**Background**

A national postal operator moves stacks of letter crates between sorting stations by hand trolley. It wants a low, flat-decked driverless carrier (an AGV) to shuttle between them. It buys by open tender, about 150 vehicles a year, and its own depot staff maintain them.

**Goals**

- Carry 150 kg, with the load's centre within 100 mm of the deck's middle and up to 400 mm above it. The crates measure 600 x 400 mm and must stand flat.
- Run both ways along a route without turning round, at 0.8 m/s or more, and climb 2% ramps fully laden.
- Work for 4 hours on a charge.
- Let staff roll a stopped vehicle aside by hand.
- Sell for about €9,000.

**Constraints**

- At most 1,130 mm long and 530 mm wide, with the deck no higher than 265 mm. It must turn on the spot within a 1.2 m circle.
- At most 90 kg empty, for the workshop lift table.
- Depot floors rise and dip by up to 6 mm over a short distance, and the vehicle must keep its drive there.
- Routes are already marked with magnetic floor tape, and stations with radio tags.
- The depots' chargers suit 25.6 V lithium batteries. Rated drive power is 400 W in all.
- Staff share the aisles. People must be protected over the vehicle's full width, in both directions, to ISO 3691-4.
- Staff will rest a foot on any ledge: allow 300 N. The vehicle must not tip.
- Floors are dusty. A drink spilt on the deck must not reach the electrics.
- Wheels, battery and electrical units must be changeable at the depot with hand tools. Wearing and electrical parts should follow common standard sizes, so that spares can be tendered too.

The designer's answer:

**What the floor asks of the drive**

I take 80 kg for the empty vehicle, so 230 kg laden. A 2% ramp asks 45 N, starting at 0.5 m/s² asks 115 N, and I allow 60 N for rolling drag. That makes 220 N. It needs grip as well as torque, and the grip must survive a 6 mm dip.

**Turning inside 1.2 m**

One steered drive wheel at an end is the cheapest layout. But it turns about the far axle, 290 mm behind the middle, so the opposite end sweeps a circle of about 1.6 m. Two driven wheels at mid-length, steered by their difference in speed, turn the vehicle about its own centre. Its furthest corner is then 530 mm out, a circle of 1,060 mm. Four swivel castors steady it.

Two 200 W motors use the 400 W. With brake and encoder each is 118 mm long, and only 114 mm lies between gearbox face and centreline. So the motors lie lengthwise and drive through right-angle gearboxes of 25:1. At 3,000 rpm a 150 mm wheel runs at 0.94 m/s. Torque is 0.64 x 25 x 0.85 = 13.6 N m a wheel, against 110 N x 0.075 m = 8.3 N m needed.

**Grip that grows with the load**

Fixed drive wheels among four castors lose the floor in a dip. Sprung ones would each have to press at least 110/0.6 = 183 N at all times, together 47% of the empty weight, and press less in every dip.

Instead, each drive wheel shares a rocker with a nose castor. The pivot lies 170 mm ahead of the axle and 120 mm behind the castor's swivel. I estimate 120 N on each wheel empty, 290 N laden, and 235 N with the load 100 mm aft. At a friction of 0.6 that last case leaves about 140 N of grip, against 110 N. Swing is 2° each way between rubber pads. A wheel rise h turns the rocker against the tub by h/290 + (120/290)h/460, so 2° allows 8 mm.

The rocker is 12.7 mm steel plate with a welded boss, two bronze bushes and a 16 mm pin.

**Keeping the wheel load out of the gearbox**

On its stop a wheel can carry half the laden vehicle, 1,130 N; the gearbox shaft is rated 400 N. So the wheel has its own flanged C45 axle in two 6005 bearings, 22 mm apart. The outer one sees 1,130 x 60/22 = 3.1 kN, about half its static rating. The gearmotor hangs on its shaft in that axle, and a torque arm holds it through one rubber bush, with 13.6/0.1 = 136 N.

**A tub from flat sheet**

A tube frame with skins, with 30 mm tubes outside the wheels, would be about 540 mm wide, over the limit. A welded tub is body and frame in one, 480 mm wide. At 150 a year press tools don't pay, so plates are laser-cut and bent. Tabs and slots place the bulkheads and decks for welding.

The base is 6.35 mm because it takes the threads. A wall of that plate would add 11 kg and take my 80 kg past the mass limit, so the wall is 3 mm. Trays, guards and sensor brackets are aluminium.

The lid is 3.4 mm steel on two bulkheads 422 mm apart. With 1,500 N in a line across its middle, bending is 1,500 x 0.422/4 = 158 N m. A plain lid would bear that with about 180 MPa in line with the two middle screw holes, but sag onto the battery's strap. So two ribs of 20 x 4 mm flat bar are welded under it, on edge beside the battery. They raise its second moment of area from 1,590 to 26,900 mm⁴, and bear about 120 MPa at their lower edges. The lid's flat part is 720 mm long, and 411 mm is free between the side screws' heads, so a 600 x 400 crate stands flat. It stands on two rubber strips, glued on over the ribs. Foam squeezed from 5 to 3.4 mm seals the rim, and the screws enter blind bosses.

**Stopping on contact**

From full speed the vehicle needs 0.43 m to stop. Bumpers with that stroke would make it 1.85 m long. So an obstacle sensor first sets a creep speed of 0.12 m/s. From there, 0.5 mm frees the switches, 60 ms of delay takes 7.2 mm and braking at 1.2 m/s² takes 6 mm. Down a 2% ramp braking falls to 1.0 m/s² and the sum rises to 14.9 mm, too near the bumper's 15 mm stroke on an estimated delay. Creep must drop to 0.1 m/s, which takes 11.5 mm, and the safety relay's limit on it from 0.13 to 0.11 m/s, which takes 13.2 mm.

Each bumper is an EPDM profile in an aluminium rail on two guide rods. Two switches are held pressed at rest, and impact lets them go. A 300 N foot on the bumper's end can lever up to 690 N onto one side with the bumper pushed in. Acetal shoes sliding on tongues of the base take that. The ball bush then sees about 340 N of its 410 N. Stop cups round the springs end the stroke, with the bumper's face still 5 mm ahead of the beacon.

The bar across the rods is 4.76 mm thick. At 3.04 mm I estimate that it would start to yield at 620 to 820 N, below the 1,000 N knock I want it to survive. In bending, the thicker bar bears (4.76/3.04)² = 2.45 times as much, 1,520 to 2,010 N.

Safety laser scanners would take a large part of the €9,000. I use infrared sensors, and the list against the brief below says what that costs.

**Energy, signals and cables**

A 25.6 V, 20 Ah lithium pack holds 512 Wh. At a mean 110 W that is 4.7 hours. Servo drivers and our own controller board stand on a tray over the nose castors. Fuses, contactors and safety relay clip to a standard rail over the tail castors. Tape sensors hang in both castor wells, and a tag reader in the nose one. The radio has a smaller socket on the board, since in the common size its plug would also fit the floor sensors' sockets.

The harness runs along both walls, over the wheel guards. Two bends in each motor lead take up the rocker's swing. Nothing is wired to the lid. A spring-return key frees the brakes for pushing, and each end has a stop button. Bearings, castors, panel fittings and rail gear are common sizes that others can supply.

**Building it and getting back in**

The laser-cut edges of base, wall and lid could cut hands, so they are rounded by 0.5 mm or more before bending. The tub is welded and coated. Each drive is built on the bench, lowered into the empty battery bay, slid forward through the nose bulkhead and set on dowels. Castors go in from below and bumpers through the end walls. The driver tray, rail gear, harness and battery follow from above, then the lid with twelve screws.

To change a drive wheel, its six screws are undone through an arch in the wall. The wheel moves out 14 of the 17 mm available and drops through the base.

**Against the brief**

- Payload: the lid's strength is met, about 120 MPa against a yield of 235 MPa. That of rocker, pivot pin and base is still to be worked out, with 1,130 N on a wheel. Held by the bulkheads alone, a plain lid would sag about 4 mm under a spread load and 7 mm under a line load. The battery strap lies 3.75 mm under it, off the middle, and there a line load would still give 4.1 mm. With the ribs a line load gives 7 x 1,590/26,900 = 0.4 mm, and the plate between them sags about 1.4 mm more; to be tested.
- Crates: met, with 5 mm to spare each side. One set down askew would stand on a screw head, so the 5 mm rubber strips lift the crates over the 4 mm heads, to 238 mm.
- Size: met, at 1,024 x 480 mm and 238 mm over the deck strips; turning circle 1,060 mm.
- Mass: met on an estimate of 71 to 81 kg; to be weighed.
- Both ways, 0.94 m/s, 2% ramp: met by calculation.
- Floor: met for a single ridge or dip, nearly 8 mm against 6. Missed where a 6 mm ridge under the nose castor meets a 6 mm dip under the wheel: that asks for 2.2° of swing, and the wheel can lose its grip. The stops must allow 4.4°: with the other rocker in a dip, the tail castor behind it on a ridge and the castors' wheels trailing by 25 mm, the floor asks for 12/265 + 12/485 rad = 4.0°. At 4.4° the wheel drops 170 mm x sin 4.4° = 13 mm against the tub, so the clearances round rocker and wheel are still to be worked out with the tub tilted as on such a floor.
- Tape and tags: provided for; tracking to be tested.
- Battery and drive power: met, 25.6 V and 400 W. Four hours: to be tested on a real route.
- Protection of people: missed. The infrared sensors are not safety-rated, and the bumpers are 276 mm wide on a 480 mm body. Until rated scanners are fitted, routes must be closed to people. Staff share the aisles, so rated scanners over the full width must replace the infrared sensors at both ends, in larger recesses. Which scanners, their fields, and the recesses and end walls round them are still to be worked out.
- Foot: met on estimate. 300 N x 0.342 m = 103 N m about the pivots, against 123 N m holding the tub down. Beyond that the rockers' stops catch the tub. Once they allow 4.4° the floor does, since the base's front edge would sink 304 mm x tan 4.4° = 23 mm and has 20 mm below it. Tipping over the nose castors takes 71 x 9.81 x 0.26/0.25 = 724 N.
- Tipping in a stop: met. With the load 100 mm forward, grip allows 1.8 m/s². Even with all mass at the load's height that is 230 x 1.8 x 0.64 = 265 N m, against (150 x 0.165 + 71 x 0.265) x 9.81 = 427 N m.
- Spilt drink, rolling by hand, depot repair: provided for; to be tested. But with a flat battery rolling is missed, since the key needs current: the brakes need a hand release.
- Dust: not shown. The rockers' slots in the nose bulkhead and the axles' slots in the wheel guards open toward battery and drivers, and need flexible seals.
- Common spares: missed for drive wheels, bumper shoes and rubbers, and controller board, which are our own. Would drawings for tender do?
- Price: not costed. Sheet work without press tools, and bought drives and castors serve it; the rated scanners may break it.

To the buyer: the model below lacks the wider swing, rated scanners, slower creep, hand release and slot seals, and all hold up its release. May the scanners raise the price?

design.py (build123d, millimetres) builds the pieces and their assembly, and ends with product, the parts list, where each made piece names the folder of its shop programs. Its other words: bodies: what moves as one, the first standing still; joins: how the copies of a body hold; joints: a tree, each at 0 in the pose drawn; stops: copies that meet at the end of a range; couples: gears, screws, belts and cables; followers: pushed along until they touch; rolls: how it runs on the floor; springs: their two ends; cables: drawn only; order: each copy with the way it comes from, and how far; show: about six seconds of the product at work; along: threaded on before the wire is fixed; carries: the load of its use; yearly: how many are made in a year; spec: the ratings, loads, sizes and flows of such a product; drives: what moves each axis; tools: tool points with their payload. Part 1 of 4:

FILE: design.py
"""Low-profile shuttle AGV: a welded steel tub on two tail castors and two rockers, each with a drive wheel and a nose castor.

The nose points to -x and the left side is -y. Copy 1 of a pair is the left or the nose one.
"""

import math

from build123d import *


# Stock thicknesses
THIN, PANEL_T, WALL, LID_T, DECK_T, PLATE, ARM_T = 1.9, 2.28, 3.04, 3.42, 4.76, 6.35, 12.7
CLEAR = {3: 3.4, 4: 4.5, 5: 5.5, 6: 6.6, 8: 9}  # clearance holes for metric screws
PITCH = {3: 0.5, 4: 0.7, 5: 0.8, 6: 1, 8: 1.25}
SUNK = {3: 7.7, 5: 11.3}  # countersinks for ISO 10642; the M3 lies 0.5 deep
PANEL_HOLE, PANEL_NOTCH = 22.3, (3.2, 24.1)  # IEC 60947-5-1 panel hole; its notch's width, and the size over it
CLINCH = {4: (5.4, 7.9), 5: (6.4, 8.7)}  # self-clinching nuts: hole and body
STANDOFF_HOLE, WELD_NUT_HOLE = 4.2, 10.5  # for a self-clinching M3 standoff, and a DIN 929 M8 weld nut
LEAD_IN, PILOT_PLAY = 0.5, 0.03

# Tub
HALF_L, HALF_W = 435, 240
CLEARANCE, TOP = 20, 230  # lower and upper edge of the wall
FLOOR = CLEARANCE + PLATE  # top of the base plate
KNEE_X, TAPER = 285, 22  # where the sides turn in, and by what angle
KNEE_R, CORNER_R = 28, 50
ARCH_R = 40  # arch at each drive wheel
RECESS_X, RECESS_Y, FLARE, MOUTH_Y = 393, 73, 22, 88  # back of a recess, its half width, flank angle, half mouth
SILL_Z = 82  # floor of a recess
SHELF_Z = SILL_Z + WALL
LEDGE_Y = 68  # half width of the liner's floor
PILLAR_Y, BEACON_Z, STOP_Z = 121, 145, 156
BUTTON_Y, BUTTON_Z = 36, 160
RELEASE_Z = 187  # brake release switch in the tail's recess
SCANNER_NECK_Z, SCANNER_SOCKET_AT = 105, 16  # a scanner's M12 socket faces up, so far behind its back
SCANNER_SLOT = (14, 24)  # lets that socket through the liner, and is covered by the scanner
SCANNER_SCREWS = [(15, -33), (15, 33)]  # from the back of the recess
GATE_Y, GATE_Z = 137, 65.5  # opening that a bumper slides in
TONGUE_X, TONGUE_Y = 474, (50, 80, 116)  # the base reaches out under the bumpers: tip; inner edge at root and tip, and outer edge

# Lid
FOLD_X, SLOPE, FOLD_R = 360, 10, 4  # both ends are bent down
LID_INSET = 1.5
LID_HOLE = 12  # under each screw's head; it takes up 2 mm of welding error each way
SIDE_SCREW_X, SIDE_SCREW_Y = (-243, 0, 243), 216
END_SCREWS = [(373, 0), (415, -127), (415, 127)]
LID_RIB_L, LID_RIB_Y = 410, 160  # flat bars on edge beside the battery, which keep the lid off its strap
DECK_STRIP = (680, 40, 5)  # rubber over each rib, which lifts the crates over the screws' heads
GASKET_T, GASKET_GAP = 5, 3.4  # foam, free and fitted
RIM_W, RIM_LOBE_R = 18, 13
RIM_Z, RIM_Y = TOP - GASKET_GAP - DECK_T, HALF_W - WALL - RIM_W  # underside and inner edge of a side rim
RIM_BAY = (38, 98, 168)  # lightens an end rim and opens the way to the switches: depth, inner and outer edge
LID_BOSS_D, LID_BOSS_L, COLLAR_D, LID_THREAD = 14, 17, 17, 11  # blind bosses for the lid screws
WELD_PLAY = 0.3  # round a boss that is welded into a laser-cut hole

# Inside of the tub
BULKHEAD_X, BULKHEAD_LIP, BULKHEAD_LIP_Y = 211, 20, 198  # inner face, top flange and its half length
BAY_X = BULKHEAD_X + PANEL_T  # where an end bay begins
NOSE_WINDOW, TAIL_WINDOW, WINDOW_H, WINDOW_Z = 130, 340, 76, 170  # in the bulkheads: widths, height and level
TAB_Y, TAB_W, TAB_PLAY, BASE_SLOT = 200, 24, 0.3, 6.5  # tabs that locate bulkheads and decks for welding
HORN_W, HORN_H, RIM_NOTCH = 7, 3, 5  # horns on the bulkheads, and their notches in the side rims
GROMMET_Y, GROMMET_Z = 217, 200  # the harness runs along the walls, over the wheel guards
MOTOR_GROMMET_Z, TRAY_GROMMET_AT, SENSOR_GROMMET_Z = 188, (-234, -12), 86  # in the nose bulkhead, the tray and the tail bulkhead
GROMMET, MOTOR_GROMMET, SENSOR_GROMMET, GROMMET_LIP = (30, 24, 37), (40, 32, 48), (16, 11, 20), 2.2  # hole, bore and flange
BRIDGE_X, BRIDGE_LIP, BRIDGE_LIP_Y, BRIDGE_R = 362, 28, 195, 5  # outer face, its depth, half length, bend
LEG_W = 22  # the lip's ends stand on the base
TRAY_FRAME_Z, TRAY_HATCH = 122, (336, 170)  # underside of the nose's frame, and the far corner of its opening

# Castors
CASTOR_X, CASTOR_H = 290, 100
CASTOR_D, CASTOR_TREAD, CASTOR_TRAIL = 75, 18, 25
CASTOR_PLATE, CASTOR_PLATE_T, CASTOR_HOLES = 80, 4.5, 60
CASTOR_WELL = 140  # opening in the base that they swivel in
BRIDGE_TOP = CASTOR_H + DECK_T

# Drive wheel; sizes ending in _Y are distances from the vehicle's middle plane
WHEEL_D, WHEEL_W, WHEEL_Y = 150, 40, 220  # WHEEL_Y is its outer face
AXLE_Z = WHEEL_D / 2
CENTRE_D, CENTRE_BORE, WEB_T = 122, 110, 30  # aluminium centre, inside of its rim, its web
WEB_HOLE, WEB_HOLE_R = 18, 43
WHEEL_POSE = 8
WHEEL_PCD, WHEEL_COUNTERBORE = 48, (11, 22)
# To change a wheel, its screws are undone through the arch; it then moves out 14 of the 17 mm to the wall, and drops through its well.
PILOT_D, PILOT_L, PILOT_SOCKET = 32, 4, 5
WHEEL_WELL = (156, 177)  # length and inner edge of the opening in the base
GUARD_T, GUARD_X, GUARD_Y, GUARD_SLOT = 1.52, 82, 174, (62, 82)  # hood over a wheel: sheet, half length, inner face, slot's width and centre
GUARD_FOOT, GUARD_SCREW = (18, 202), (92, 210)  # a foot's length and inner edge, and its screw

# Axle and its bearings
BEARING_D, BEARING_OD, BEARING_W = 25, 47, 12  # 6005-2RS C3
AXLE_SEAT, HOUSING_BORE = BEARING_D + 0.01, BEARING_OD + 0.01  # k5 and H7: only the turning ring is tight
INNER_BEARING_Y, BEARING_GAP = 134, 10
OUTER_BEARING_Y = INNER_BEARING_Y + BEARING_W + BEARING_GAP
SHOULDER_Y = OUTER_BEARING_Y + BEARING_W
SPACER_D, SPACER_BORE = 31, 25.2
SEAL_D, SEAL_W, SEAL_Y = 30, 7, 171.5
AXLE_FLANGE_D, AXLE_FLANGE_T = 60, 10
AXLE_FLANGE_Y = WHEEL_Y - WEB_T - AXLE_FLANGE_T
AXLE_RELIEF, AXLE_SOCKET_L = 20, 32  # relief bore, and length of the keyed bore
END_WASHER_D, END_WASHER_T = 19, 3.42  # under the screw that draws the gearbox's shaft home
AXLE_CLIP = (23.9, 1.3, 1.2)  # DIN 471 25: groove diameter and width, ring thickness
BORE_CLIP = (49.5, 1.85, 1.75)  # DIN 472 47
HOUSING_D, HOUSING_SHOULDER, HOUSING_END_Y = 58, 41, 178.5
HOUSING_FLANGE_D, HOUSING_SQUARE, HOUSING_FLANGE_T = 82, 62, 8

# Gearmotor: 60 mm frame with a 50 spigot and four M5 on a 70 circle
FRAME, SPIGOT_D, SPIGOT_L, FRAME_PCD = 60, 50, 4, 70
SHAFT_D, SHAFT_L, SHAFT_SHOULDER = 14, 35, 5
SHAFT_TIGHT, SHAFT_THREAD = 0.01, 12.5  # k6, and its DIN 332 centre hole with an M5
KEY_B, KEY_L, KEY_SEAT, KEY_HUB = 5, 25, 3, 2.3  # DIN 6885 A: size, length, depth in shaft and hub
KEY_AT = 20  # middle of the key from the gearbox's face
GEARBOX_L, ADAPTER_X, RATIO = 82, 58, 25  # output face to motor axis, motor face to axle
HUB_D, HUB_L, HUB_AT = 38, 12, 47  # clamping hub on the gearbox's input
MOTOR_FLANGE_T, MOTOR_L, MOTOR_COVER_L = 7, 68, 50
POWER_AT, BRAKE_AT, ENCODER_AT = 22, 80, 104  # sockets on top of the motor, behind its face
POWER_PLUG, SIGNAL_PLUG = (17, 21, 48), (12, 15, 42)  # M17 and M12 x 1: thread, diameter and length
SOCKET_H, PLUG_GRIP = 10, 8
BACK_BEARING_AT, BRAKE_L = MOTOR_L - 9, 29

# Swing arm: a rocker with the drive wheel at one end and a nose castor at the other, so the wheels carry their share of any load.
# The pivots lie so far forward that the tub holds itself down with 123 N m: it bears 66 kg on the flat deck's front edge, and 150 kg 250 mm ahead of the middle.
# The rated 150 kg has its centre within 100 mm of the deck's middle and at most 400 mm above it; each tail castor then keeps 60 N in a safety stop.
# A wheel bears 120 N empty, 290 N laden, and 235 N with the load aft. At a friction of 0.6 the last leaves it 137 N of grip, where 230 kg on a 2% slope
# at 0.5 m/s2 ask 110 N, and the brakes give 1.2 m/s2. On a twisted floor only a tail castor can lift, until a rocker meets its stop: then its wheel can lose its grip.
ARM_OUT_Y = 132
ARM_Y, ARM_IN_Y = ARM_OUT_Y - ARM_T / 2, ARM_OUT_Y - ARM_T
CASTOR_Y = ARM_Y
PIVOT_X, PIVOT_Z, SWING = -170, 62, 2  # the wheel follows a ridge or a dip of 8 mm
REGISTER_D = SPIGOT_D + 1  # pilots the housing
ARM_HEAD_X, ARM_LAND_X, ARM_HEEL_X, ARM_STEP_X = 32, -66, -203, -232  # its end; start of the land for the upper stop; heel; step for the pad
ARM_TOE, ARM_BACK_R, ARM_BLEND_R = (-244, 16), 52, 32  # toe and its depth; the land's height over the pivot; blends
ARM_SLOT, ARM_SLOT_X, ARM_HOLE, ARM_HOLE_AT = (42, 36), -58, 24, (-131, -8)  # lighten it
CASTOR_PAD_T, CASTOR_PAD_TIP = 9.53, (-218, 36)  # and the end and width of its fork
BOSS_D, BOSS_L = 34, 56
PIN_D, PIN_PLAY = 16, 0.04
PIN_CLIP = (15.2, 1.1, 1)  # DIN 471 16
BUSH_OD, BUSH_L, BUSH_FLANGE, BUSH_T = 22, 16, 28, 3  # sold 0.04 over the reamed bore (r7) but drawn at its nominal size
FORK_Y, EAR_STOCK = BOSS_L / 2 + BUSH_T + 0.2, 0.8  # inner face of a bracket's ear, and what is milled off each face after bending
EAR_Y = FORK_Y + PLATE - 2 * EAR_STOCK  # its outer face
PIN_GROOVE_Y = EAR_Y + 0.2
PIN_L = 84
EAR_W, EAR_RISE, EAR_FACE, EAR_BEND_R = 56, 20, 16, 8  # width, top above the pin, milled faces below it, and bend
FOOT_W, FOOT_X = 42, (-205, -65)  # the bracket's sole
FOOT_SCREWS = [(x, y) for x in (-194, -146, -120) for y in (-14, 14)]
FOOT_WASHER = (12, 1.6)  # captive on each of them
DOWEL_D, DOWEL_L, DOWEL_X = 8, 12, (PIVOT_X, -100)
DOWEL_TIGHT, DOWEL_LOOSE = DOWEL_D - 0.03, DOWEL_D + 0.03  # reamed in the base, and in the bracket
DOWEL_SLOT = (12, DOWEL_D + 0.3)  # the second dowel only clocks the bracket
FOOT_TOP = FLOOR + PLATE
PAD_D, PAD_T, PAD_X = 20, 3, -78  # rubber stops: one here on the sole, and one over the arm in its stirrup
BAR_W, BAR_T = 20, 4  # flat bar of the stirrups, the battery's strap and the lid's ribs
STIRRUP_X, STIRRUP_Y, STIRRUP_SCREW_Y, STIRRUP_FOOT_Y = -52, 15, 29, 37  # its place; inner faces, screws and ends from the arm's middle
STIRRUP_H = PIVOT_Z + ARM_BACK_R + PAD_T - FLOOR  # inside
ARM_EYE_R = PIVOT_Z - FOOT_TOP - PAD_T
ARM_GATE, ARM_GATE_Z, DRIVE_LIFT, DRIVE_SLIDE = 19, 40, 34, 125  # slot in the nose bulkhead; a drive slides in so high and so far

# The gearmotor hangs on its own shaft in the axle and follows its tilt, so the wheel's load stays in the wheel's bearings. A torque arm holds it
# by one rubber bush, with 136 N at rated torque. The shaft is tight, keyed and drawn against its shoulder; the key alone would bear 49 MPa, and 96 at peak.
TORQUE_R, TORQUE_T, TORQUE_GAP = 100, 3.42, 1.5  # torque arm: length, sheet, and room to the swing arm
TORQUE_HEAD, TORQUE_TIP, TORQUE_WINDOW = 66, (10, 14), (30, -52)  # its square; end beyond the pin, and width there; a hole and its place
TORQUE_PIN, TORQUE_PIN_HOLE = (8, 16, 6, 11), 6.1  # ISO 7379: shoulder and thread with their lengths
TORQUE_BUSH_D, TORQUE_BUSH_BORE, TORQUE_BUSH_L, TORQUE_BUSH_HOLE = 20, 7.7, 12, 19.5  # squeezed between its hole and the pin
GEARBOX_Y = ARM_IN_Y - TORQUE_GAP - TORQUE_T  # its output face
MOTOR_Y, AXLE_Y = GEARBOX_Y - GEARBOX_L, GEARBOX_Y + SHAFT_SHOULDER

# Bumper, as at the tail. It is met at the creep speed of 0.12 m/s, from which the laden vehicle stops in 13 mm with 60 ms of delay.
# When it bottoms, its face is still 5 mm ahead of the beacon. A foot on it is borne by two shoes that slide on the base's tongues,
# and the rods stand so far out that a knock on its end bottoms on a cup: the ball bushes only guide.
ROD_D, ROD_L, ROD_Y, ROD_THREAD = 12, 72, 114, 14
ROD_HOLE = 7  # in carrier, backing and rail: they settle on the shoes before their screws are tightened
SHOE_L, SHOE_W, SHOE_Y, SHOE_PLAY = 18, 28, 100, 0.4
SHOE_HOLES, SHOE_SINK, SHOE_THREAD = 16, 0.5, 7.5  # its two M3: spacing, heads below the sliding face, and depth in the backing
STROKE = 15
GUIDE = (36, 42, 15, 24, 28)  # ball bush block: length, width, centre, wing and full height
GUIDE_HOLES = (26, 30.5)
BUMPER_Z = FOOT_TOP + GUIDE[2]
RAIL_X, RAIL_DEPTH, RAIL_H, RAIL_L, RAIL_WALL, RAIL_SLOT = 465, 16, 30, 271, 2, 14
RUBBER_DEPTH, RUBBER_H, RUBBER_NOSE, RUBBER_R = 31, 28, 20, 9
RUBBER_FOOT = (3, 22)
CAP_PLATE, CAP_SCREW_Y = 1.5, 128
CAP_TONGUE = (7.8, 15, 25.6)
BACKING_L, BACKING_H, BACKING_T = 276, 36, 9.53
CARRIER_L, CARRIER_H, CARRIER_DEPTH, CARRIER_X = 270, 32, 21, RAIL_X - BACKING_T
ROD_X = CARRIER_X - THIN - ROD_L  # inner end of the rods
GUIDE_X = ROD_X + GUIDE[0] / 2
MOUNT_X, MOUNT_Y = (377, 418), ROD_Y + GUIDE[1] / 2
MOUNT_BAY = (404, 140)  # lightens it between the bushes: from here outward, and so wide
MOUNT_SCREWS = [(410, -84), (410, 84), (388, -8), (388, 8)]
STRIKER_L, STRIKER_H, STRIKER_DROP = 2 * ROD_Y + 24, 26, 1
SWITCH = (27.8, 15.9, 10.3)  # V3 microswitch
SWITCH_HOLES, SWITCH_PLUNGER, SWITCH_PRESSED = [(-11.1, 5.15), (11.1, -5.15)], -9.1, 9  # the pin stands 20.2 from the lower hole
SWITCH_OUTLET = (5, 3)  # where its lead comes out
TRIP_Y, TRIP_Z, TRIP_L, TRIP_OUT = 36, FOOT_TOP + SWITCH[2] / 2, 10, 2  # M3 screws in the striker, set to press each switch 0.5 past its click
SWITCH_X, SWITCH_Y = ROD_X + TRIP_OUT + SWITCH_PRESSED, (-TRIP_Y - SWITCH_PLUNGER, TRIP_Y - SWITCH_PLUNGER)
RETURN_WIRE, RETURN_OD, RETURN_COILS, RETURN_FREE = 1.2, 16, 8, 60  # 19 N each
CUP_D, CUP_BORE, CUP_HOLE, CUP_FLOOR = 24, RETURN_OD + 1.5, ROD_D + 0.5, 2.5  # spring cup
CUP_L = ROD_L - GUIDE[0] - STROKE
RETURN_X = ROD_X + GUIDE[0] + CUP_FLOOR
RETURN_L = ROD_X + ROD_L - RETURN_X

# Battery
BATTERY, BATTERY_X, BATTERY_POSTS = (131, 197, 183), 105, [(-45, 70), (-45, 30)]
BATTERY_STEP, BATTERY_PLAY, POST_H = (40, 90, 44), 0.5, 8  # recess for its terminals, room at each side, the terminals' height
MAT_W, MAT_L, MAT_T = 30, BATTERY[1] - 10, 3  # rubber strips that it stands on
CUSHION_T, CUSHION_FITTED = 12, 8  # foam under the strap, which presses with 200 N
BATTERY_Z = FLOOR + THIN + MAT_T
CLAMP_H = MAT_T + BATTERY[2] + CUSHION_FITTED  # inside the strap
CRADLE_LIP, CRADLE_EAR = 25, (5, 60, 124)  # lips; ears from, to and out
CLAMP_AT, CRADLE_SCREW_AT, CLAMP_SCREW_Y = 18, 49, 114  # from the battery's middle
BATTERY_WINDOW = (112, 184)  # lightens the base under the tray

# Electrics
TRAY_X, TRAY_Y, TRAY_LIP, TRAY_LIP_Y = (-339, -215), 185, 14, 76
TRAY_SCREWS = [(x, y) for x in (-325, -245) for y in (-177, 177)]
TRAY_Z = TRAY_FRAME_Z + WALL
DRIVER, DRIVER_X, DRIVER_HOLES = (116, 70, 32), -277, 108
DRIVER_PORTS = {
    "motor": (22, -9), "encoder": (22, 9), "supply": (2, 0), "speed": (2, 22),
    "stop in": (-18, 18), "stop out": (-18, -18), "bus in": (-38, 18), "bus out": (-38, -18)}
BOARD, BOARD_R, BOARD_T, BOARD_RISE = (90, 150), 3, 1.6, 10
BOARD_HOLES = [(x, y) for x in (-39, 39) for y in (-69, 0, 69)]
BOARD_PORTS = {  # JST XH sockets, JST PH for beacon and speaker, and JST ZH for the radio
    "supply": (38, -50), "status": (38, -23), "nose tape": (38, 14), "tags": (38, 32), "drives": (38, 50),
    "tail tape": (-38, -50), "speaker": (-38, -32), "beacon": (-38, -14), "run": (-38, 15), "start": (-38, 32), "radio": (-38, 50)}
RADIO, RADIO_AT, RADIO_HOLES, RADIO_PLUG_X, RADIO_PLUG_H = (66, 40, 24), (-152, 195), 76, (0, 20), 30
DIN_L, DIN_W, DIN_H, DIN_T, DIN_SCREW_Y = 390, 35, 15, 1.5, 170  # deep EN 60715 top-hat rail, which keeps the gear above the weld nuts
MODULE_L, MODULE_SHOULDER, MODULE_H, MODULE_BACK = 88, 44, 62, 5  # DIN 43880 housings, from the rail's top
MODULE_ROW, MODULE_TERMINAL, MODULE_GAP = 33, 8, 0.5
MODULES = {  # width, and terminals in each row, from left to right
    "Speed monitor": (22.5, 2), "Safety relay": (72, 10), "Converter": (53, 3), "Logic fuse": (18, 2), "Terminal block": (63, 7),
    "Precharge resistor": (18, 2), "Second contactor": (36, 3), "First contactor": (36, 3), "Main fuse": (27, 2), "Charge fuse": (18, 2), "Release fuse": (18, 2)}
# The floor sensors hang in the castor wells, 23 mm or more from the base's steel, and far from the motors and brakes.
TAPE, TAPE_X, READER, READER_X = (22, 116, 18), 255, (50, 70, 18), 312
SENSOR_Z, SENSOR_HOLES, SENSOR_THREAD, SENSOR_PLUG = CLEARANCE + TAPE[2], 42, 8, (10, 18)  # their tops, screws and plugs
HANGER_L, HANGER_W, HANGER_H = 110, 56, 33  # their bracket
HANGER_Y, HANGER_Z, HANGER_TRAVEL = 18, 60, 10  # its screws, and how far slots in the bulkhead set its height
EAR_T = 3  # screw ears of scanners, radio and drivers
SPEAKER_AT, SPEAKER_W, SPEAKER_H, SPEAKER_T, SPEAKER_HOLES = (160, -180), 66, 33, 2, 53
SOUND_HOLE, SOUND_RING = 8, 19
SCANNER = (26, 52, 41)
SCANNER_SOCKET_Z = SCANNER_NECK_Z + SIGNAL_PLUG[0] / 2 + SOCKET_H  # its end
BEACON_D, BEACON_BASE, BEACON_L = 52, 23, 57
BEACON_RIBS, BEACON_RIB_PITCH = 5, 3.5
STOP_D, STOP_RISE, STOP_TRAVEL, LEGEND_D = 40, 32, 5, 60
STOP_HEAD_T, STOP_STEM_D, STOP_BEZEL = 8, 28, 7.5
BARREL_D, BARREL_L, BLOCK_BACK = 22, 13, 47  # a switch's threaded barrel, and its contact block, behind the panel's face
STOP_BLOCK, ISOLATOR_BLOCK, BLOCK_ROW, BLOCK_TERMINAL = (3, 10), (2, 18), 13, 6  # contact blocks: poles and their width; rows and depth of the terminals
FITTING_BACK, SOCKET_BACK, BUTTON_BACK = 16, 20, 30  # how far beacon and aerial, socket and button reach in
CLIP_BORE, CLIP_W, CLIP_T, CLIP_SCREW, CLIP_END, CLIP_X = 25, 12, 1.4, 20.5, 26.5, 40  # P-clips that hold the harness on the guards
GUARD_TOP = GROMMET_Z - CLIP_BORE / 2 - CLIP_T
LANE = 5  # between the cables of a bundle

UP = (Align.CENTER, Align.CENTER, Align.MIN)
DOWN = (Align.CENTER, Align.CENTER, Align.MAX)
sin, cos, tan = (lambda a, f=f: f(math.radians(a)) for f in (math.sin, math.cos, math.tan))

# Underside of the lid's sloping tail end, from the end of its bend
SLOPE_PLANE = Plane((FOLD_X + FOLD_R * sin(SLOPE), 0, TOP - FOLD_R + FOLD_R * cos(SLOPE)), (cos(SLOPE), 0, -sin(SLOPE)), (sin(SLOPE), 0, cos(SLOPE)))


# ---------------------------------------------------------------- shared outlines

def half_width(x, inset=0):
    """Half width of the tub at x, where its sides turn in."""
    return HALF_W - (x - KNEE_X) * tan(TAPER) - inset / cos(TAPER)


def flank(x, inset=0):
    """Half width of a recess at x."""
    return RECESS_Y + (x - RECESS_X) * tan(FLARE) + inset / cos(FLARE)


def down_slope(x, depth=0):
    """Distance along the lid's sloping end to the place above x, so deep under the lid."""
    return (x - SLOPE_PLANE.origin.X + depth * sin(SLOPE)) / cos(SLOPE)


def tub_plan(inset=0):
    """The tub from above."""
    knee, end = KNEE_X - inset * tan(TAPER / 2), HALF_L - inset
    side = [(-end, -half_width(end, inset)), (-knee, inset - HALF_W), (knee, inset - HALF_W), (end, -half_width(end, inset))]
    with BuildSketch() as plan:
        Polygon(*side, *[(-x, -y) for x, y in side], align=None)
        fillet([v for v in plan.vertices() if abs(v.X) > FOLD_X], CORNER_R - inset)
        fillet([v for v in plan.vertices() if abs(v.X) < FOLD_X], KNEE_R - inset)
    return plan.sketch


def end_plan(inset, start, depth=0):
    """A sloping end with its notch, laid flat."""
    end, back = HALF_L - inset, RECESS_X - inset
    side = [(start, half_width(FOLD_X + start, inset)), (down_slope(end, depth), half_width(end, inset)),
            (down_slope(end, depth), flank(end, inset)), (down_slope(back, depth), flank(back, inset))]
    with BuildSketch() as plan:
        Polygon(*[(x, -y) for x, y in side], *side[::-1], align=None)
        fillet([v for v in plan.vertices() if v.X > side[3][0] + 1 and abs(v.Y) > PILLAR_Y], CORNER_R - inset + 1)
        fillet([v for v in plan.vertices() if abs(v.X - side[3][0]) < 0.1], WALL + inset)
    return plan.sketch


def side_rim_plan():
    """A band inside the left wall, with a lobe at each lid screw."""
    with BuildSketch() as plan:
        add(tub_plan(WALL))
        add(tub_plan(WALL + RIM_W), mode=Mode.SUBTRACT)
        with Locations(*[(x, -SIDE_SCREW_Y) for x in SIDE_SCREW_X]):
            Circle(RIM_LOBE_R)
        Rectangle(2 * FOLD_X, HALF_W, align=(Align.CENTER, Align.MAX), mode=Mode.INTERSECT)
        fillet([v for v in plan.vertices() if abs(v.X) < KNEE_X - RIM_W], PLATE)
    return plan.sketch


def bent(path, thickness, radius):
    """Section of bent sheet. One face follows the path with these radii, and the metal lies to its left."""
    with BuildSketch() as section:
        with BuildLine():
            FilletPolyline(*path, radius=radius)
            offset(amount=thickness, side=Side.LEFT)
        make_face()
    return section.sketch


def strap(inside, high, foot, screw):
    """Flat bar bent over something, with a screw in each foot. Its sizes along y are from the middle."""
    with BuildPart() as bar:
        with BuildSketch(Plane.YZ):
            add(bent([(-foot, 0), (-inside, 0), (-inside, high), (inside, high), (inside, 0), (foot, 0)], BAR_T, [2 * BAR_T, BAR_T, BAR_T, 2 * BAR_T]))
        extrude(amount=BAR_W / 2, both=True)
        with GridLocations(0, 2 * screw, 1, 2):
            Hole(CLEAR[6] / 2)
    return bar.part


def turned(*outline):
    """A round body from its half section, as (radius, height) points."""
    with BuildPart() as body:
        with BuildSketch(Plane.XZ):
            Polygon(*outline, align=None)
        revolve(axis=Axis.Z)
    return body.part


def ring(outer, inner, length):
    with BuildPart() as tube:
        Cylinder(outer / 2, length, align=UP)
        Hole(inner / 2)
    return tube.part


def crest(x):
    """Height of the wall's upper edge at x. It stays 0.4 under the lid's sloping ends, which lie on their bosses."""
    return TOP - max(0, abs(x) - FOLD_X + 2) * tan(SLOPE)


def grid(dx, dy, x=0, y=0):
    return [(x + i * dx / 2, y + j * dy / 2) for i in (-1, 1) for j in (-1, 1)]


def bolt_circle(diameter, count, start=0):
    return [(diameter / 2 * cos(start + 360 * k / count), diameter / 2 * sin(start + 360 * k / count)) for k in range(count)]


# Hole patterns that two pieces share, in the vehicle's plan unless said
SIDES = (-1, 1)
FRAME_HOLES = bolt_circle(FRAME_PCD, 4, 45)  # about a shaft
WHEEL_HOLES = bolt_circle(WHEEL_PCD, 6)  # about the axle
WEB_HOLES = bolt_circle(2 * WEB_HOLE_R, 6, 30)
FOOT_HOLES = [(x, s * ARM_Y + y) for s in SIDES for x, y in FOOT_SCREWS]
DOWEL_HOLES = [(x, s * ARM_Y) for s in SIDES for x in DOWEL_X]
STIRRUP_HOLES = [(STIRRUP_X, side * ARM_Y + s * STIRRUP_SCREW_Y) for side in SIDES for s in SIDES]
CLAMP_HOLES = [(BATTERY_X + CLAMP_AT, s * CLAMP_SCREW_Y) for s in SIDES]
CRADLE_HOLES = [(BATTERY_X + CRADLE_SCREW_AT, s * CLAMP_SCREW_Y) for s in SIDES]
SPEAKER_SCREWS = grid(SPEAKER_HOLES, SPEAKER_HOLES, *SPEAKER_AT)
RADIO_SCREWS = [(RADIO_AT[0] + s * RADIO_HOLES / 2, RADIO_AT[1]) for s in SIDES]
GUARD_SCREWS = [(s * GUARD_SCREW[0], side * GUARD_SCREW[1]) for side in SIDES for s in SIDES]
MOUNT_HOLES = [(s * x, s * y) for s in SIDES for x, y in MOUNT_SCREWS]
BASE_TAPPED = {6: FOOT_HOLES + STIRRUP_HOLES + CLAMP_HOLES + CRADLE_HOLES, 4: GUARD_SCREWS + RADIO_SCREWS + SPEAKER_SCREWS}
CASTOR_SCREWS = grid(CASTOR_HOLES, CASTOR_HOLES)  # about a swivel
WELD_NUTS = [(x, s * CASTOR_Y + y) for s in SIDES for x, y in CASTOR_SCREWS]  # on the bridge, from the castors' line
DIN_SCREWS = [(0, s * DIN_SCREW_Y) for s in SIDES]
FRAME_TAPPED = [(-x - CASTOR_X, y) for x, y in TRAY_SCREWS]  # on the tray's frame, from the castors' line
SENSOR_SCREWS = [(0, s * SENSOR_HOLES / 2) for s in SIDES]  # about a sensor's plug
GUIDE_SCREWS = [p for s in SIDES for p in grid(*GUIDE_HOLES, GUIDE_X, s * ROD_Y)]
SWITCH_SCREWS = [(SWITCH_X - b, y + a) for y in SWITCH_Y for a, b in SWITCH_HOLES]
MOUNT_TAPPED = {3: SWITCH_SCREWS, 4: GUIDE_SCREWS, 5: MOUNT_SCREWS}
SHOE_SCREWS = [(BACKING_T / 2, s * SHOE_HOLES / 2) for s in SIDES]  # on a shoe, from the middle of its back
BACKING_TAPPED = [(s * SHOE_Y + y, -RAIL_H / 2, x) for s in SIDES for x, y in SHOE_SCREWS]  # in the backing's notches
TRIP_HOLES = [(s * TRIP_Y, TRIP_Z - BUMPER_Z) for s in SIDES]  # on the striker
DRIVER_SCREWS = grid(DRIVER_HOLES, 2 * ARM_Y, DRIVER_X)
END_HOLES = [(down_slope(x), y) for x, y in END_SCREWS]  # on a sloping end
CAP_SCREW_X = RAIL_WALL + 4  # from the rail's back


# ---------------------------------------------------------------- tub and lid

def make_base():
    """Base plate with the wells for wheels and castors, and two tongues under each bumper."""
    end, (root, tip, outer) = HALF_L - WALL, TONGUE_Y
    with BuildPart() as base:
        with BuildSketch() as plan:
            Polygon((end, root), (TONGUE_X, tip), (TONGUE_X, outer), (end, outer), align=None)
            mirror(about=Plane.XZ)
            mirror(about=Plane.YZ)
            add(tub_plan(WALL))
            fillet([v for v in plan.vertices() if abs(v.Y) < GATE_Y], PLATE)
            with GridLocations(2 * CASTOR_X, 0, 2, 1):
                SlotCenterToCenter(2 * CASTOR_Y, CASTOR_WELL, rotation=90, mode=Mode.SUBTRACT)
            with GridLocations(0, 2 * WHEEL_WELL[1] + HALF_W, 1, 2):
                RectangleRounded(WHEEL_WELL[0], HALF_W, PLATE, mode=Mode.SUBTRACT)
            with GridLocations(2 * BAY_X - BASE_SLOT, 2 * TAB_Y, 2, 2):  # the bulkheads' tabs lie against the outer flanks
                Rectangle(BASE_SLOT, TAB_W + TAB_PLAY, mode=Mode.SUBTRACT)
            with Locations((BATTERY_X, 0)):
                RectangleRounded(*BATTERY_WINDOW, 2 * PLATE, mode=Mode.SUBTRACT)
            with Locations(SPEAKER_AT):
                with Locations((0, 0), *bolt_circle(2 * SOUND_RING, 8)):
                    Circle(SOUND_HOLE / 2, mode=Mode.SUBTRACT)
        extrude(amount=PLATE)
        for thread, places in BASE_TAPPED.items():
            with Locations(*places):
                Hole(thread / 2)
        with Locations(*DOWEL_HOLES):
            Hole(DOWEL_TIGHT / 2)
        with Locations(*[Location(p, (180, 0, 0)) for p in MOUNT_HOLES]):
            CounterSinkHole(CLEAR[5] / 2, SUNK[5] / 2, counter_sink_angle=90)
    return base.part


def make_wall():
    """One half of the wall, from the middle of the nose to the middle of the tail. Its origin is on the floor."""
    with BuildPart() as wall:
        with BuildSketch(Plane.XY.offset(CLEARANCE)):
            add(tub_plan())
            add(tub_plan(WALL), mode=Mode.SUBTRACT)
            Rectangle(2 * HALF_L, HALF_W, align=(Align.CENTER, Align.MAX), mode=Mode.INTERSECT)
        extrude(amount=TOP - CLEARANCE)
        with BuildSketch(Plane.XZ):  # the upper edge follows the lid
            Polygon((-HALF_L, 0), (HALF_L, 0), *[(x, crest(x)) for x in (HALF_L, FOLD_X - 2, 2 - FOLD_X, -HALF_L)], align=None)
            with Locations((0, CLEARANCE)):
                Circle(ARCH_R, mode=Mode.SUBTRACT)
        extrude(amount=HALF_W, mode=Mode.INTERSECT)
        with BuildSketch(Plane.YZ):  # mouths of the recesses, and gates of the bumpers
            with Locations((0, SILL_Z)):
                Rectangle(2 * MOUTH_Y, TOP, align=(Align.CENTER, Align.MIN))
            RectangleRounded(2 * GATE_Y, 2 * GATE_Z, 2)
        extrude(amount=HALF_L, both=True, mode=Mode.SUBTRACT)
        with Locations(Location((-HALF_L, -PILLAR_Y, BEACON_Z), (0, -90, 0)), Location((HALF_L, -PILLAR_Y, STOP_Z), (0, 90, 0))):
            Hole(PANEL_HOLE / 2, WALL)
        with Locations((-HALF_L, -PILLAR_Y, BEACON_Z)):  # notch that keeps the isolator from turning
            Box(WALL, PANEL_NOTCH[0], PANEL_NOTCH[1] - PANEL_HOLE / 2, align=(Align.MIN, Align.CENTER, Align.MIN), mode=Mode.SUBTRACT)
    return wall.part


def make_liner():
    """Back, flanks and floor of a recess. Its origin is on the back's face, level with the floor."""
    reach = HALF_L - WALL - RECESS_X
    mouth = flank(HALF_L - WALL)
    with BuildPart() as liner:
        with BuildSketch(Plane.XY.offset(WALL)):
            add(bent([(reach, -mouth), (0, -RECESS_Y), (0, RECESS_Y), (reach, mouth)], WALL, WALL))
        extrude(amount=crest(RECESS_X + 1) - SHELF_Z)
        with BuildSketch(Plane.XZ):  # the flanks' upper edges follow the lid
            Polygon(*[(x - RECESS_X, crest(x) - SILL_Z) for x in (RECESS_X + 1, HALF_L)], (HALF_L - RECESS_X, TOP), (1, TOP), align=None)
        extrude(amount=HALF_W, both=True, mode=Mode.SUBTRACT)
        with BuildSketch(Plane.XZ):
            add(bent([(reach, 0), (0, 0), (0, 2 * WALL)], WALL, WALL))
        extrude(amount=LEDGE_Y, both=True)
        with BuildSketch(Plane.YZ):
            with Locations(*[(s * BUTTON_Y, BUTTON_Z - SILL_Z) for s in SIDES]):
                Circle(PANEL_HOLE / 2)
            with Locations((0, SCANNER_NECK_Z + SOCKET_H / 2 - SILL_Z)):
                RectangleRounded(*SCANNER_SLOT, 1)
        extrude(amount=-WALL, mode=Mode.SUBTRACT)
        with Locations(*SCANNER_SCREWS):
            Hole(3 / 2, WALL)  # M3
    return liner.part


def make_tail_liner():
    """With one more hole, notched, for the brake release."""
    with BuildPart() as liner:
        add(make_liner())
        with Locations(Location((0, 0, RELEASE_Z - SILL_Z), (0, 90, 0))):
            Hole(PANEL_HOLE / 2, WALL)
        with Locations((0, 0, RELEASE_Z - SILL_Z)):
            Box(WALL, PANEL_NOTCH[0], PANEL_NOTCH[1] - PANEL_HOLE / 2, align=(Align.MAX, Align.CENTER, Align.MIN), mode=Mode.SUBTRACT)
    return liner.part


def make_shelf():
    """Bright floor plate of a recess, under the scanner."""
    wide = MOUTH_Y - 0.5
    side = [(WALL + 0.3, flank(RECESS_X + WALL, -1)), ((wide - flank(RECESS_X, -1)) / tan(FLARE), wide), (HALF_L - RECESS_X, wide)]
    with BuildPart() as shelf:
        with BuildSketch() as plan:
            Polygon(*[(x, -y) for x, y in side], *side[::-1], align=None)
            fillet(plan.vertices().group_by(Axis.X)[0] + plan.vertices().group_by(Axis.X)[-1], 1.5)
        extrude(amount=WALL)
        with Locations(*SCANNER_SCREWS):
            Hole(CLEAR[3] / 2)
    return shelf.part


def cross_wall(window, deck_z, deck_t):
    """Its flange carries the lid. Its tabs stand in the base, its horns in the rims, and its slots take a deck's tabs."""
    high = TOP - FLOOR
    with BuildPart() as wall:
        with BuildSketch(Plane.XZ):
            add(bent([(PANEL_T, 0), (PANEL_T, high - PANEL_T), (BULKHEAD_LIP, high - PANEL_T)], PANEL_T, PANEL_T))
        extrude(amount=BULKHEAD_LIP_Y, both=True)
        with BuildSketch(Plane.YZ):
            Rectangle(2 * (HALF_W - WALL), RIM_Z - FLOOR, align=(Align.CENTER, Align.MIN))  # the rims lie on its shoulders
            with GridLocations(2 * TAB_Y, 0, 2, 1):
                Rectangle(TAB_W, PLATE - 1, align=(Align.CENTER, Align.MAX))
            with Locations(*[(s * (RIM_Y + HORN_W / 2), RIM_Z - FLOOR) for s in SIDES]):
                Rectangle(HORN_W, HORN_H, align=(Align.CENTER, Align.MIN))
        extrude(amount=PANEL_T)
        with BuildSketch(Plane.YZ):
            with Locations((0, WINDOW_Z - FLOOR)):
                RectangleRounded(window, WINDOW_H, 20)
            with Locations(*[(s * GROMMET_Y, GROMMET_Z - FLOOR) for s in SIDES]):
                Circle(GROMMET[0] / 2)
            with Locations(*[(s * TAB_Y, deck_z - FLOOR) for s in SIDES]):
                Rectangle(TAB_W + TAB_PLAY, deck_t + TAB_PLAY, align=(Align.CENTER, Align.MIN))
            with Locations(*[(s * HANGER_Y, HANGER_Z - FLOOR) for s in SIDES]):
                SlotCenterToCenter(HANGER_TRAVEL, CLEAR[4], rotation=90)
        extrude(amount=PANEL_T, mode=Mode.SUBTRACT)
    return wall.part


def make_bulkhead():
    """At the tail."""
    with BuildPart() as bulkhead:
        add(cross_wall(TAIL_WINDOW, CASTOR_H, DECK_T))
        with Locations(Location((0, 0, SENSOR_GROMMET_Z - FLOOR), (0, 90, 0))):
            Hole(SENSOR_GROMMET[0] / 2)
    return bulkhead.part


def make_nose_bulkhead():
    """Each arm swings in a slot, whose head lets the castor pad through as the drive goes in."""
    head_z = CASTOR_H + CASTOR_PAD_T / 2 + DRIVE_LIFT
    with BuildPart() as bulkhead:
        add(cross_wall(NOSE_WINDOW, TRAY_FRAME_Z, WALL))
        with BuildSketch(Plane.YZ):
            with GridLocations(2 * ARM_Y, 0, 2, 1):
                with Locations((0, ARM_GATE_Z - FLOOR)):
                    RectangleRounded(ARM_GATE, head_z - ARM_GATE_Z, 3, align=(Align.CENTER, Align.MIN))
                with Locations((0, head_z - FLOOR)):
                    RectangleRounded(CASTOR_PLATE + 8, CASTOR_PAD_T + 8, 3)
                with Locations((0, MOTOR_GROMMET_Z - FLOOR)):
                    Circle(MOTOR_GROMMET[0] / 2)
        extrude(amount=PANEL_T, mode=Mode.SUBTRACT)
    return bulkhead.part


def bay_deck(level, thickness):
    """Plate across an end bay, welded to both walls. Its tabs lie in the bulkhead, and its lip stands on the base on two legs."""
    inner, outer = BAY_X - CASTOR_X, BRIDGE_X - CASTOR_X
    flat_end = outer - thickness - BRIDGE_R - 2
    with BuildPart() as deck:
        with BuildSketch():
            with Locations((-CASTOR_X, 0)):
                add(tub_plan(WALL))
            with Locations((inner, 0)):
                Rectangle(flat_end - inner, 2 * HALF_W, align=(Align.MIN, Align.CENTER), mode=Mode.INTERSECT)
                with GridLocations(0, 2 * TAB_Y, 1, 2):
                    Rectangle(PANEL_T, TAB_W, align=(Align.MAX, Align.CENTER))
        extrude(amount=thickness)
        with BuildSketch(Plane.XZ):
            add(bent([(flat_end, 0), (outer - thickness, 0), (outer - thickness, FLOOR - level)], thickness, BRIDGE_R))
        extrude(amount=BRIDGE_LIP_Y, both=True)
        with BuildSketch(Plane.YZ.offset(outer)):
            with Locations((0, thickness - BRIDGE_LIP)):
                RectangleRounded(2 * (BRIDGE_LIP_Y - LEG_W), TOP, 10, align=(Align.CENTER, Align.MAX))
        extrude(amount=-thickness, mode=Mode.SUBTRACT)
    return deck.part


def make_bridge():
    """Closed deck over the tail castors."""
    with BuildPart() as bridge:
        add(bay_deck(CASTOR_H, DECK_T))
        with Locations(*WELD_NUTS):
            Hole(WELD_NUT_HOLE / 2)
        with Locations(*DIN_SCREWS):
            Hole(4 / 2)  # M4
    return bridge.part


def make_tray_frame():
    """Carries the driver tray over the nose castors; the arms rise through its opening as the drives come out."""
    with BuildPart() as frame:
        add(bay_deck(TRAY_FRAME_Z, WALL))
        with BuildSketch():
            with Locations((TRAY_HATCH[0] - CASTOR_X, 0)):
                RectangleRounded(CASTOR_X, 2 * TRAY_HATCH[1], 3, align=(Align.MAX, Align.CENTER))
        extrude(amount=WALL, mode=Mode.SUBTRACT)
        with Locations(*FRAME_TAPPED):
            Hole(4 / 2)  # M4
    return frame.part


def side_strip(thickness, hole):
    with BuildPart() as strip:
        extrude(side_rim_plan(), amount=thickness)
        with Locations(*[(x, -SIDE_SCREW_Y) for x in SIDE_SCREW_X]):
            Hole(hole / 2)
    return strip.part


def end_strip(thickness, hole, start, depth=0):
    deep, inner, outer = RIM_BAY
    with BuildPart() as strip:
        with BuildSketch():
            add(end_plan(WALL, start, depth))
            with GridLocations(0, inner + outer, 1, 2):
                RectangleRounded(2 * deep, outer - inner, 10, mode=Mode.SUBTRACT)
        extrude(amount=thickness)
        with Locations(*END_HOLES):
            Hole(hole / 2)
    return strip.part


def make_side_rim():
    """Carries the gasket and three lid bosses."""
    with BuildPart() as rim:
        add(side_strip(DECK_T, LID_BOSS_D + WELD_PLAY))
        with Locations(*[(s * (BULKHEAD_X + (RIM_NOTCH - TAB_PLAY) / 2), -RIM_Y) for s in SIDES]):
            Box(RIM_NOTCH, 2 * HORN_W + TAB_PLAY, DECK_T, align=UP, mode=Mode.SUBTRACT)
    return rim.part


def make_end_rim():
    """Carries the gasket and three lid bosses."""
    return end_strip(DECK_T, LID_BOSS_D + WELD_PLAY, 1, GASKET_GAP)


def make_side_gasket():
    """Closed-cell EPDM foam."""
    return side_strip(GASKET_T, COLLAR_D + 1)


def make_end_gasket():
    """It butts against both side gaskets."""
    return end_strip(GASKET_T, COLLAR_D + 1, -FOLD_R * tan(SLOPE))


def make_lid_boss():
    """The lid is screwed down on its collar, which sets the gasket's squeeze. Its origin is on top."""
    with BuildPart() as boss:
        Cylinder(COLLAR_D / 2, GASKET_GAP, align=DOWN)
        Cylinder(LID_BOSS_D / 2, LID_BOSS_L, align=DOWN)
        chamfer(boss.edges().group_by(Axis.Z)[0], LEAD_IN)
        Hole(8 / 2, LID_THREAD)  # M8
    return boss.part


def make_lid():
    """The deck. Its origin is the middle of its underside."""
    slope = Plane(Pos(0, 0, -TOP) * Location(SLOPE_PLANE))
    with BuildPart() as lid:
        with BuildSketch():
            add(tub_plan(LID_INSET))
            Rectangle(FOLD_X, 2 * HALF_W, align=(Align.MIN, Align.CENTER), mode=Mode.INTERSECT)
        extrude(amount=LID_T)
        revolve(lid.faces().sort_by(Axis.X)[-1], Axis((FOLD_X, 0, -FOLD_R), (0, 1, 0)), SLOPE)
        with BuildSketch(slope):
            add(end_plan(LID_INSET, 0))
            with Locations(*END_HOLES):
                Circle(LID_HOLE / 2, mode=Mode.SUBTRACT)
        extrude(amount=LID_T)
        mirror(about=Plane.YZ)
        with Locations(*[(x, s * SIDE_SCREW_Y) for x in SIDE_SCREW_X for s in SIDES]):
            Hole(LID_HOLE / 2)
    return lid.part


def make_lid_rib():
    """Flat bar on edge, welded under the lid. Its origin is on top."""
    with BuildPart() as rib:
        Box(LID_RIB_L, BAR_T, BAR_W, align=DOWN)
    return rib.part


def make_deck_strip():
    """Rubber strip that the crates stand on."""
    long, wide, thick = DECK_STRIP
    with BuildPart() as strip:
        with BuildSketch():
            RectangleRounded(long, wide, 5)
        extrude(amount=thick)
    return strip.part


# ---------------------------------------------------------------- drive module

def bent_bracket():
    """The bracket before its ears are milled."""
    high, inside = PIVOT_Z - FLOOR + EAR_RISE, FORK_Y - EAR_STOCK
    with BuildPart() as bracket:
        with BuildSketch(Plane.YZ.offset(PIVOT_X)):
            add(bent([(inside, high), (inside, PLATE), (-inside, PLATE), (-inside, high)], PLATE, EAR_BEND_R))
        extrude(amount=EAR_W / 2, both=True)
        fillet(bracket.edges().filter_by(Axis.Y).group_by(Axis.Z)[-1], 12)
        with BuildSketch():
            with Locations((FOOT_X[0], 0)):
                RectangleRounded(FOOT_X[1] - FOOT_X[0], FOOT_W, 5, align=(Align.MIN, Align.CENTER))
            with Locations((DOWEL_X[1], 0)):
                SlotOverall(*DOWEL_SLOT, mode=Mode.SUBTRACT)
        extrude(amount=PLATE)
        with Locations(*FOOT_SCREWS):
            Hole(CLEAR[6] / 2)
        with Locations((DOWEL_X[0], 0)):
            Hole(DOWEL_LOOSE / 2)
        with Locations(Location((PIVOT_X, 0, PIVOT_Z - FLOOR), (90, 0, 0))):
            Hole(PIN_D / 2)
    return bracket.part


def make_bracket():
    """Sole of a drive module, with two ears for the pivot pin."""
    with BuildPart() as bracket:
        add(bent_bracket())
        with BuildSketch(Plane.XY.offset(PIVOT_Z - FLOOR - EAR_FACE)):
            with Locations((PIVOT_X, 0)):
                Rectangle(EAR_W, PIN_L)
                Rectangle(EAR_W, 2 * EAR_Y, mode=Mode.SUBTRACT)
                Rectangle(EAR_W, 2 * FORK_Y)
        extrude(amount=EAR_FACE + EAR_RISE, mode=Mode.SUBTRACT)
    return bracket.part

def make_arm():
    """Rocker. Its origin is on the axle; its underside and the land on its back each meet a stop pad flat."""
    pivot, seat, (toe_x, toe_h) = PIVOT_Z - AXLE_Z, CASTOR_H - AXLE_Z, ARM_TOE
    underside = [(x, pivot - ARM_EYE_R / cos(SWING) + abs(x - PIVOT_X) * tan(SWING)) for x in (ARM_HEEL_X, PIVOT_X, ARM_HEAD_X)]
    land = [(x, pivot + ARM_BACK_R / cos(SWING) - (x - PIVOT_X) * tan(SWING)) for x in (ARM_HEAD_X, ARM_LAND_X)]
    back = [(PIVOT_X, pivot + ARM_EYE_R), (ARM_HEEL_X, seat + CASTOR_PAD_T)]
    toe = [(ARM_STEP_X, seat + CASTOR_PAD_T), (ARM_STEP_X, seat), (toe_x, seat), (toe_x, seat - toe_h)]
    with BuildPart() as arm:
        with BuildSketch() as side:
            Polygon(*underside, *land, *back, *toe, align=None)
            fillet(side.vertices().group_by(Axis.X)[-1], 6)
            fillet([v for v in side.vertices() if v.Y > 0 and ARM_STEP_X + 1 < v.X < 0], ARM_BLEND_R)
            with Locations((ARM_SLOT_X, 0)):
                SlotOverall(*ARM_SLOT, mode=Mode.SUBTRACT)
        extrude(amount=ARM_T)
        for d, place in ((BOSS_D + WELD_PLAY, (PIVOT_X, pivot)), (ARM_HOLE, ARM_HOLE_AT), (TORQUE_BUSH_HOLE, (-TORQUE_R, 0)), (REGISTER_D, (0, 0))):
            with Locations(place):
                Hole(d / 2)
        chamfer([e for e in arm.edges().filter_by(GeomType.CIRCLE) if 2 * round(e.radius, 2) in (REGISTER_D, TORQUE_BUSH_HOLE)], LEAD_IN)
        with Locations(*FRAME_HOLES):
            Hole(5 / 2)  # M5
    return arm.part


def make_torque_arm():
    """Screwed to the gearbox's face, round its spigot; its pin lies in the swing arm's rubber bush."""
    half, (beyond, tip_w), (window, window_x) = TORQUE_HEAD / 2, TORQUE_TIP, TORQUE_WINDOW
    side = [(half, half), (-half, half), (-TORQUE_R - beyond, tip_w / 2)]
    with BuildPart() as torque_arm:
        with BuildSketch() as plan:
            Polygon(*side, *[(x, -y) for x, y in side[::-1]], align=None)
            fillet(plan.vertices(), 6)
        extrude(amount=TORQUE_T)
        for d, x in ((SPIGOT_D + 0.3, 0), (window, window_x), (TORQUE_PIN_HOLE, -TORQUE_R)):
            with Locations((x, 0)):
                Hole(d / 2)
        with Locations(*[(*p, TORQUE_T) for p in FRAME_HOLES]):
            CounterSinkHole(CLEAR[5] / 2, SUNK[5] / 2, counter_sink_angle=90)
    return torque_arm.part


def make_stirrup():
    """Stands on the base astride an arm, and carries its upper stop."""
    return strap(STIRRUP_Y, STIRRUP_H, STIRRUP_FOOT_Y, STIRRUP_SCREW_Y)


def make_boss():
    """Pivot tube, welded into the arm and then reamed for its bushes."""
    with BuildPart() as boss:
        Cylinder(BOSS_D / 2, BOSS_L)
        Hole(BUSH_OD / 2)
        chamfer(boss.edges().filter_by(GeomType.CIRCLE), LEAD_IN)
    return boss.part


def make_castor_pad():
    """Seat of a nose castor, whose swivel is its origin. It lies on the arm's step, and its fork is welded to both sides."""
    half, tip_x, tip_w = CASTOR_PLATE / 2, CASTOR_PAD_TIP[0] + CASTOR_X, CASTOR_PAD_TIP[1]
    side = [(-half, half), (half, half), (tip_x, tip_w / 2)]
    with BuildPart() as pad:
        with BuildSketch() as plan:
            Polygon(*[(x, -y) for x, y in side], *side[::-1], align=None)
            fillet([v for v in plan.vertices() if abs(v.Y) > tip_w], 8)
            with Locations((ARM_STEP_X + CASTOR_X, 0)):
                Rectangle(half, ARM_T + WELD_PLAY, align=(Align.MIN, Align.CENTER), mode=Mode.SUBTRACT)
            Circle(half / 2, mode=Mode.SUBTRACT)
        extrude(amount=CASTOR_PAD_T)
        with Locations(*CASTOR_SCREWS):
            Hole(8 / 2)  # M8
    return pad.part


def make_pivot_pin():
    """With two DIN 471 grooves."""
    groove, wide, _ = PIN_CLIP
    with BuildPart() as pin:
        Cylinder((PIN_D - PIN_PLAY) / 2, PIN_L)
        chamfer(pin.edges().filter_by(GeomType.CIRCLE), 1)
        with Locations((0, 0, PIN_GROOVE_Y), (0, 0, -PIN_GROOVE_Y - wide)):
            add(ring(PIN_D + 2, groove, wide), mode=Mode.SUBTRACT)
    return pin.part


def make_stop_pad():
    """Rubber end stop of an arm."""
    with BuildPart() as pad:
        Cylinder(PAD_D / 2, PAD_T, align=UP)
    return pad.part


def make_housing():
    """Holds both wheel bearings and the seal. Its origin is on the arm's face."""
    long = HOUSING_END_Y - ARM_OUT_Y
    with BuildPart() as housing:
        with BuildSketch():
            Circle(HOUSING_FLANGE_D / 2)
            Rectangle(HOUSING_SQUARE, HOUSING_SQUARE, mode=Mode.INTERSECT)
        extrude(amount=HOUSING_FLANGE_T)
        Cylinder(HOUSING_D / 2, long, align=UP)
        Cylinder((REGISTER_D - PILOT_PLAY) / 2, SPIGOT_L, align=DOWN)
        with Locations((0, 0, long)):
            CounterBoreHole(HOUSING_SHOULDER / 2, HOUSING_BORE / 2, HOUSING_END_Y - INNER_BEARING_Y)
        ends = housing.edges().filter_by(GeomType.CIRCLE).group_by(Axis.Z)
        chamfer(ends[0].sort_by(SortBy.RADIUS)[1:] + ends[-1], LEAD_IN)
        with Locations((0, 0, SHOULDER_Y - ARM_OUT_Y)):
            Cylinder(BORE_CLIP[0] / 2, BORE_CLIP[1], align=UP, mode=Mode.SUBTRACT)
        with Locations(*FRAME_HOLES):
            Hole(CLEAR[5] / 2)
    return housing.part


def make_axle():
    """Flanged wheel axle; the gearbox's shaft is drawn into its inner end, which is its origin."""
    shoulder, flange = SHOULDER_Y - AXLE_Y, AXLE_FLANGE_Y - AXLE_Y
    long = flange + AXLE_FLANGE_T + PILOT_L
    with BuildPart() as axle:
        Cylinder(AXLE_SEAT / 2, shoulder, align=UP)
        for z, d, length in ((shoulder, SEAL_D, flange - shoulder), (flange, AXLE_FLANGE_D, AXLE_FLANGE_T), (long - PILOT_L, PILOT_D - PILOT_PLAY, PILOT_L)):
            with Locations((0, 0, z)):
                Cylinder(d / 2, length, align=UP)
        chamfer([level.sort_by(SortBy.RADIUS)[-1] for level in axle.edges().filter_by(GeomType.CIRCLE).group_by(Axis.Z)], LEAD_IN)
        with Locations((0, 0, INNER_BEARING_Y - AXLE_Y - AXLE_CLIP[1])):
            add(ring(SEAL_D, AXLE_CLIP[0], AXLE_CLIP[1]), mode=Mode.SUBTRACT)
        with Locations((0, 0, long)):
            CounterBoreHole(SHAFT_D / 2, AXLE_RELIEF / 2, long - AXLE_SOCKET_L)
        chamfer(axle.edges().filter_by(GeomType.CIRCLE).group_by(Axis.Z)[0].sort_by(SortBy.RADIUS)[0], LEAD_IN)
        Box(SHAFT_D / 2 + KEY_HUB, KEY_B, AXLE_SOCKET_L, align=(Align.MIN, Align.CENTER, Align.MIN), mode=Mode.SUBTRACT)
        with Locations(*WHEEL_HOLES):
            Hole(6 / 2)  # M6
    return axle.part


def make_end_washer():
    """Lies on the step in the axle's bore."""
    return ring(END_WASHER_D, CLEAR[5], END_WASHER_T)


def make_spacer():
    """Between the bearings' inner rings."""
    with BuildPart() as spacer:
        Cylinder(SPACER_D / 2, BEARING_GAP, align=UP)
        Hole(SPACER_BORE / 2)
        chamfer(spacer.edges().filter_by(GeomType.CIRCLE), 0.3)
    return spacer.part


def make_wheel_centre():
    """Dished wheel centre. Its origin is on its outer face."""
    with BuildPart() as centre:
        Cylinder(CENTRE_D / 2, WHEEL_W, align=DOWN)
        with Locations(Location((0, 0, -WHEEL_W), (180, 0, 0))):
            CounterBoreHole(PILOT_D / 2, CENTRE_BORE / 2, WHEEL_W - WEB_T, WHEEL_W - WEB_T + PILOT_SOCKET)
        chamfer([e for e in centre.edges().filter_by(GeomType.CIRCLE) if abs(e.radius - PILOT_D / 2) < 0.01 and e.center().Z < -WEB_T + 0.1], LEAD_IN)
        with Locations(*WHEEL_HOLES):
            CounterBoreHole(CLEAR[6] / 2, WHEEL_COUNTERBORE[0] / 2, WHEEL_COUNTERBORE[1])
        with Locations(*WEB_HOLES):
            Hole(WEB_HOLE / 2)
    return centre.part


def make_tread():
    """Polyurethane rubber of 90 Shore A, cured onto the centre; its crown is the parting line."""
    with BuildPart() as tread:
        with BuildSketch(Plane.XZ) as section:
            edge = WHEEL_D / 2 - WHEEL_W / 2 * tan(1)
            Polygon((CENTRE_D / 2, -WHEEL_W), (edge, -WHEEL_W), (WHEEL_D / 2, -WHEEL_W / 2), (edge, 0), (CENTRE_D / 2, 0), align=None)
            fillet([v for v in section.vertices() if abs(v.X - edge) < 0.01], 3)
        revolve(axis=Axis.Z)
    return tread.part


def make_wheel_guard():
    """Hood that shuts a wheel off from the electrics and carries the harness. Its origin is on the base, and it opens toward +y."""
    high, deep, corner = GUARD_TOP - FLOOR, HALF_W - WALL - 1 - GUARD_Y, 2 * GUARD_T
    relief, (foot_l, foot_y), (slot_w, slot_z) = corner + 1, GUARD_FOOT, GUARD_SLOT
    with BuildPart() as guard:
        with BuildSketch(Plane.XY.offset(relief)):  # inner plate and both ends
            add(bent([(-GUARD_X, deep), (-GUARD_X, 0), (GUARD_X, 0), (GUARD_X, deep)], GUARD_T, corner))
        extrude(amount=high - 2 * relief)
        with BuildSketch(Plane.YZ):  # roof
            add(bent([(deep, high), (0, high), (0, high / 2)], GUARD_T, corner))
        extrude(amount=GUARD_X - relief, both=True)
        with Locations((0, deep, high)):  # its eaves cover the ends
            Box(2 * GUARD_X, deep - 2 * relief, GUARD_T, align=(Align.CENTER, Align.MAX, Align.MAX))
        with BuildSketch(Plane.XZ.offset(-deep)):  # feet
            add(bent([(GUARD_X - GUARD_T, high / 2), (GUARD_X - GUARD_T, 0), (GUARD_X + foot_l, 0)], GUARD_T, corner))
            mirror(about=Plane.YZ)
        extrude(amount=deep + GUARD_Y - foot_y)
        with BuildSketch(Plane.XZ):
            SlotCenterToCenter(2 * (slot_z - FLOOR), slot_w, rotation=90)
        extrude(amount=-GUARD_T, mode=Mode.SUBTRACT)
        with Locations(*[(s * GUARD_SCREW[0], GUARD_SCREW[1] - GUARD_Y) for s in SIDES]):
            Hole(CLEAR[4] / 2)
        with Locations(*[(s * CLIP_X, GROMMET_Y - CLIP_SCREW - GUARD_Y) for s in SIDES]):
            Hole(CLINCH[5][0] / 2)
    return guard.part


# ---------------------------------------------------------------- bumper

def make_carrier():
    """Black tray behind the rail's backing; its flanges close the gap to the wall. Its origin is on its outer face."""
    corner = 2 * THIN
    with BuildPart() as carrier:
        for plane, across, along in ((Plane.XZ, CARRIER_H, CARRIER_L), (Plane.YZ, CARRIER_L, CARRIER_H)):
            with BuildSketch(plane):
                add(bent([(-across / 2, CARRIER_DEPTH), (-across / 2, 0), (across / 2, 0), (across / 2, CARRIER_DEPTH)], THIN, corner))
            extrude(amount=along / 2 - corner - 0.5, both=True)
        with GridLocations(0, 2 * ROD_Y, 1, 2):
            Hole(ROD_HOLE / 2)
    return carrier.part
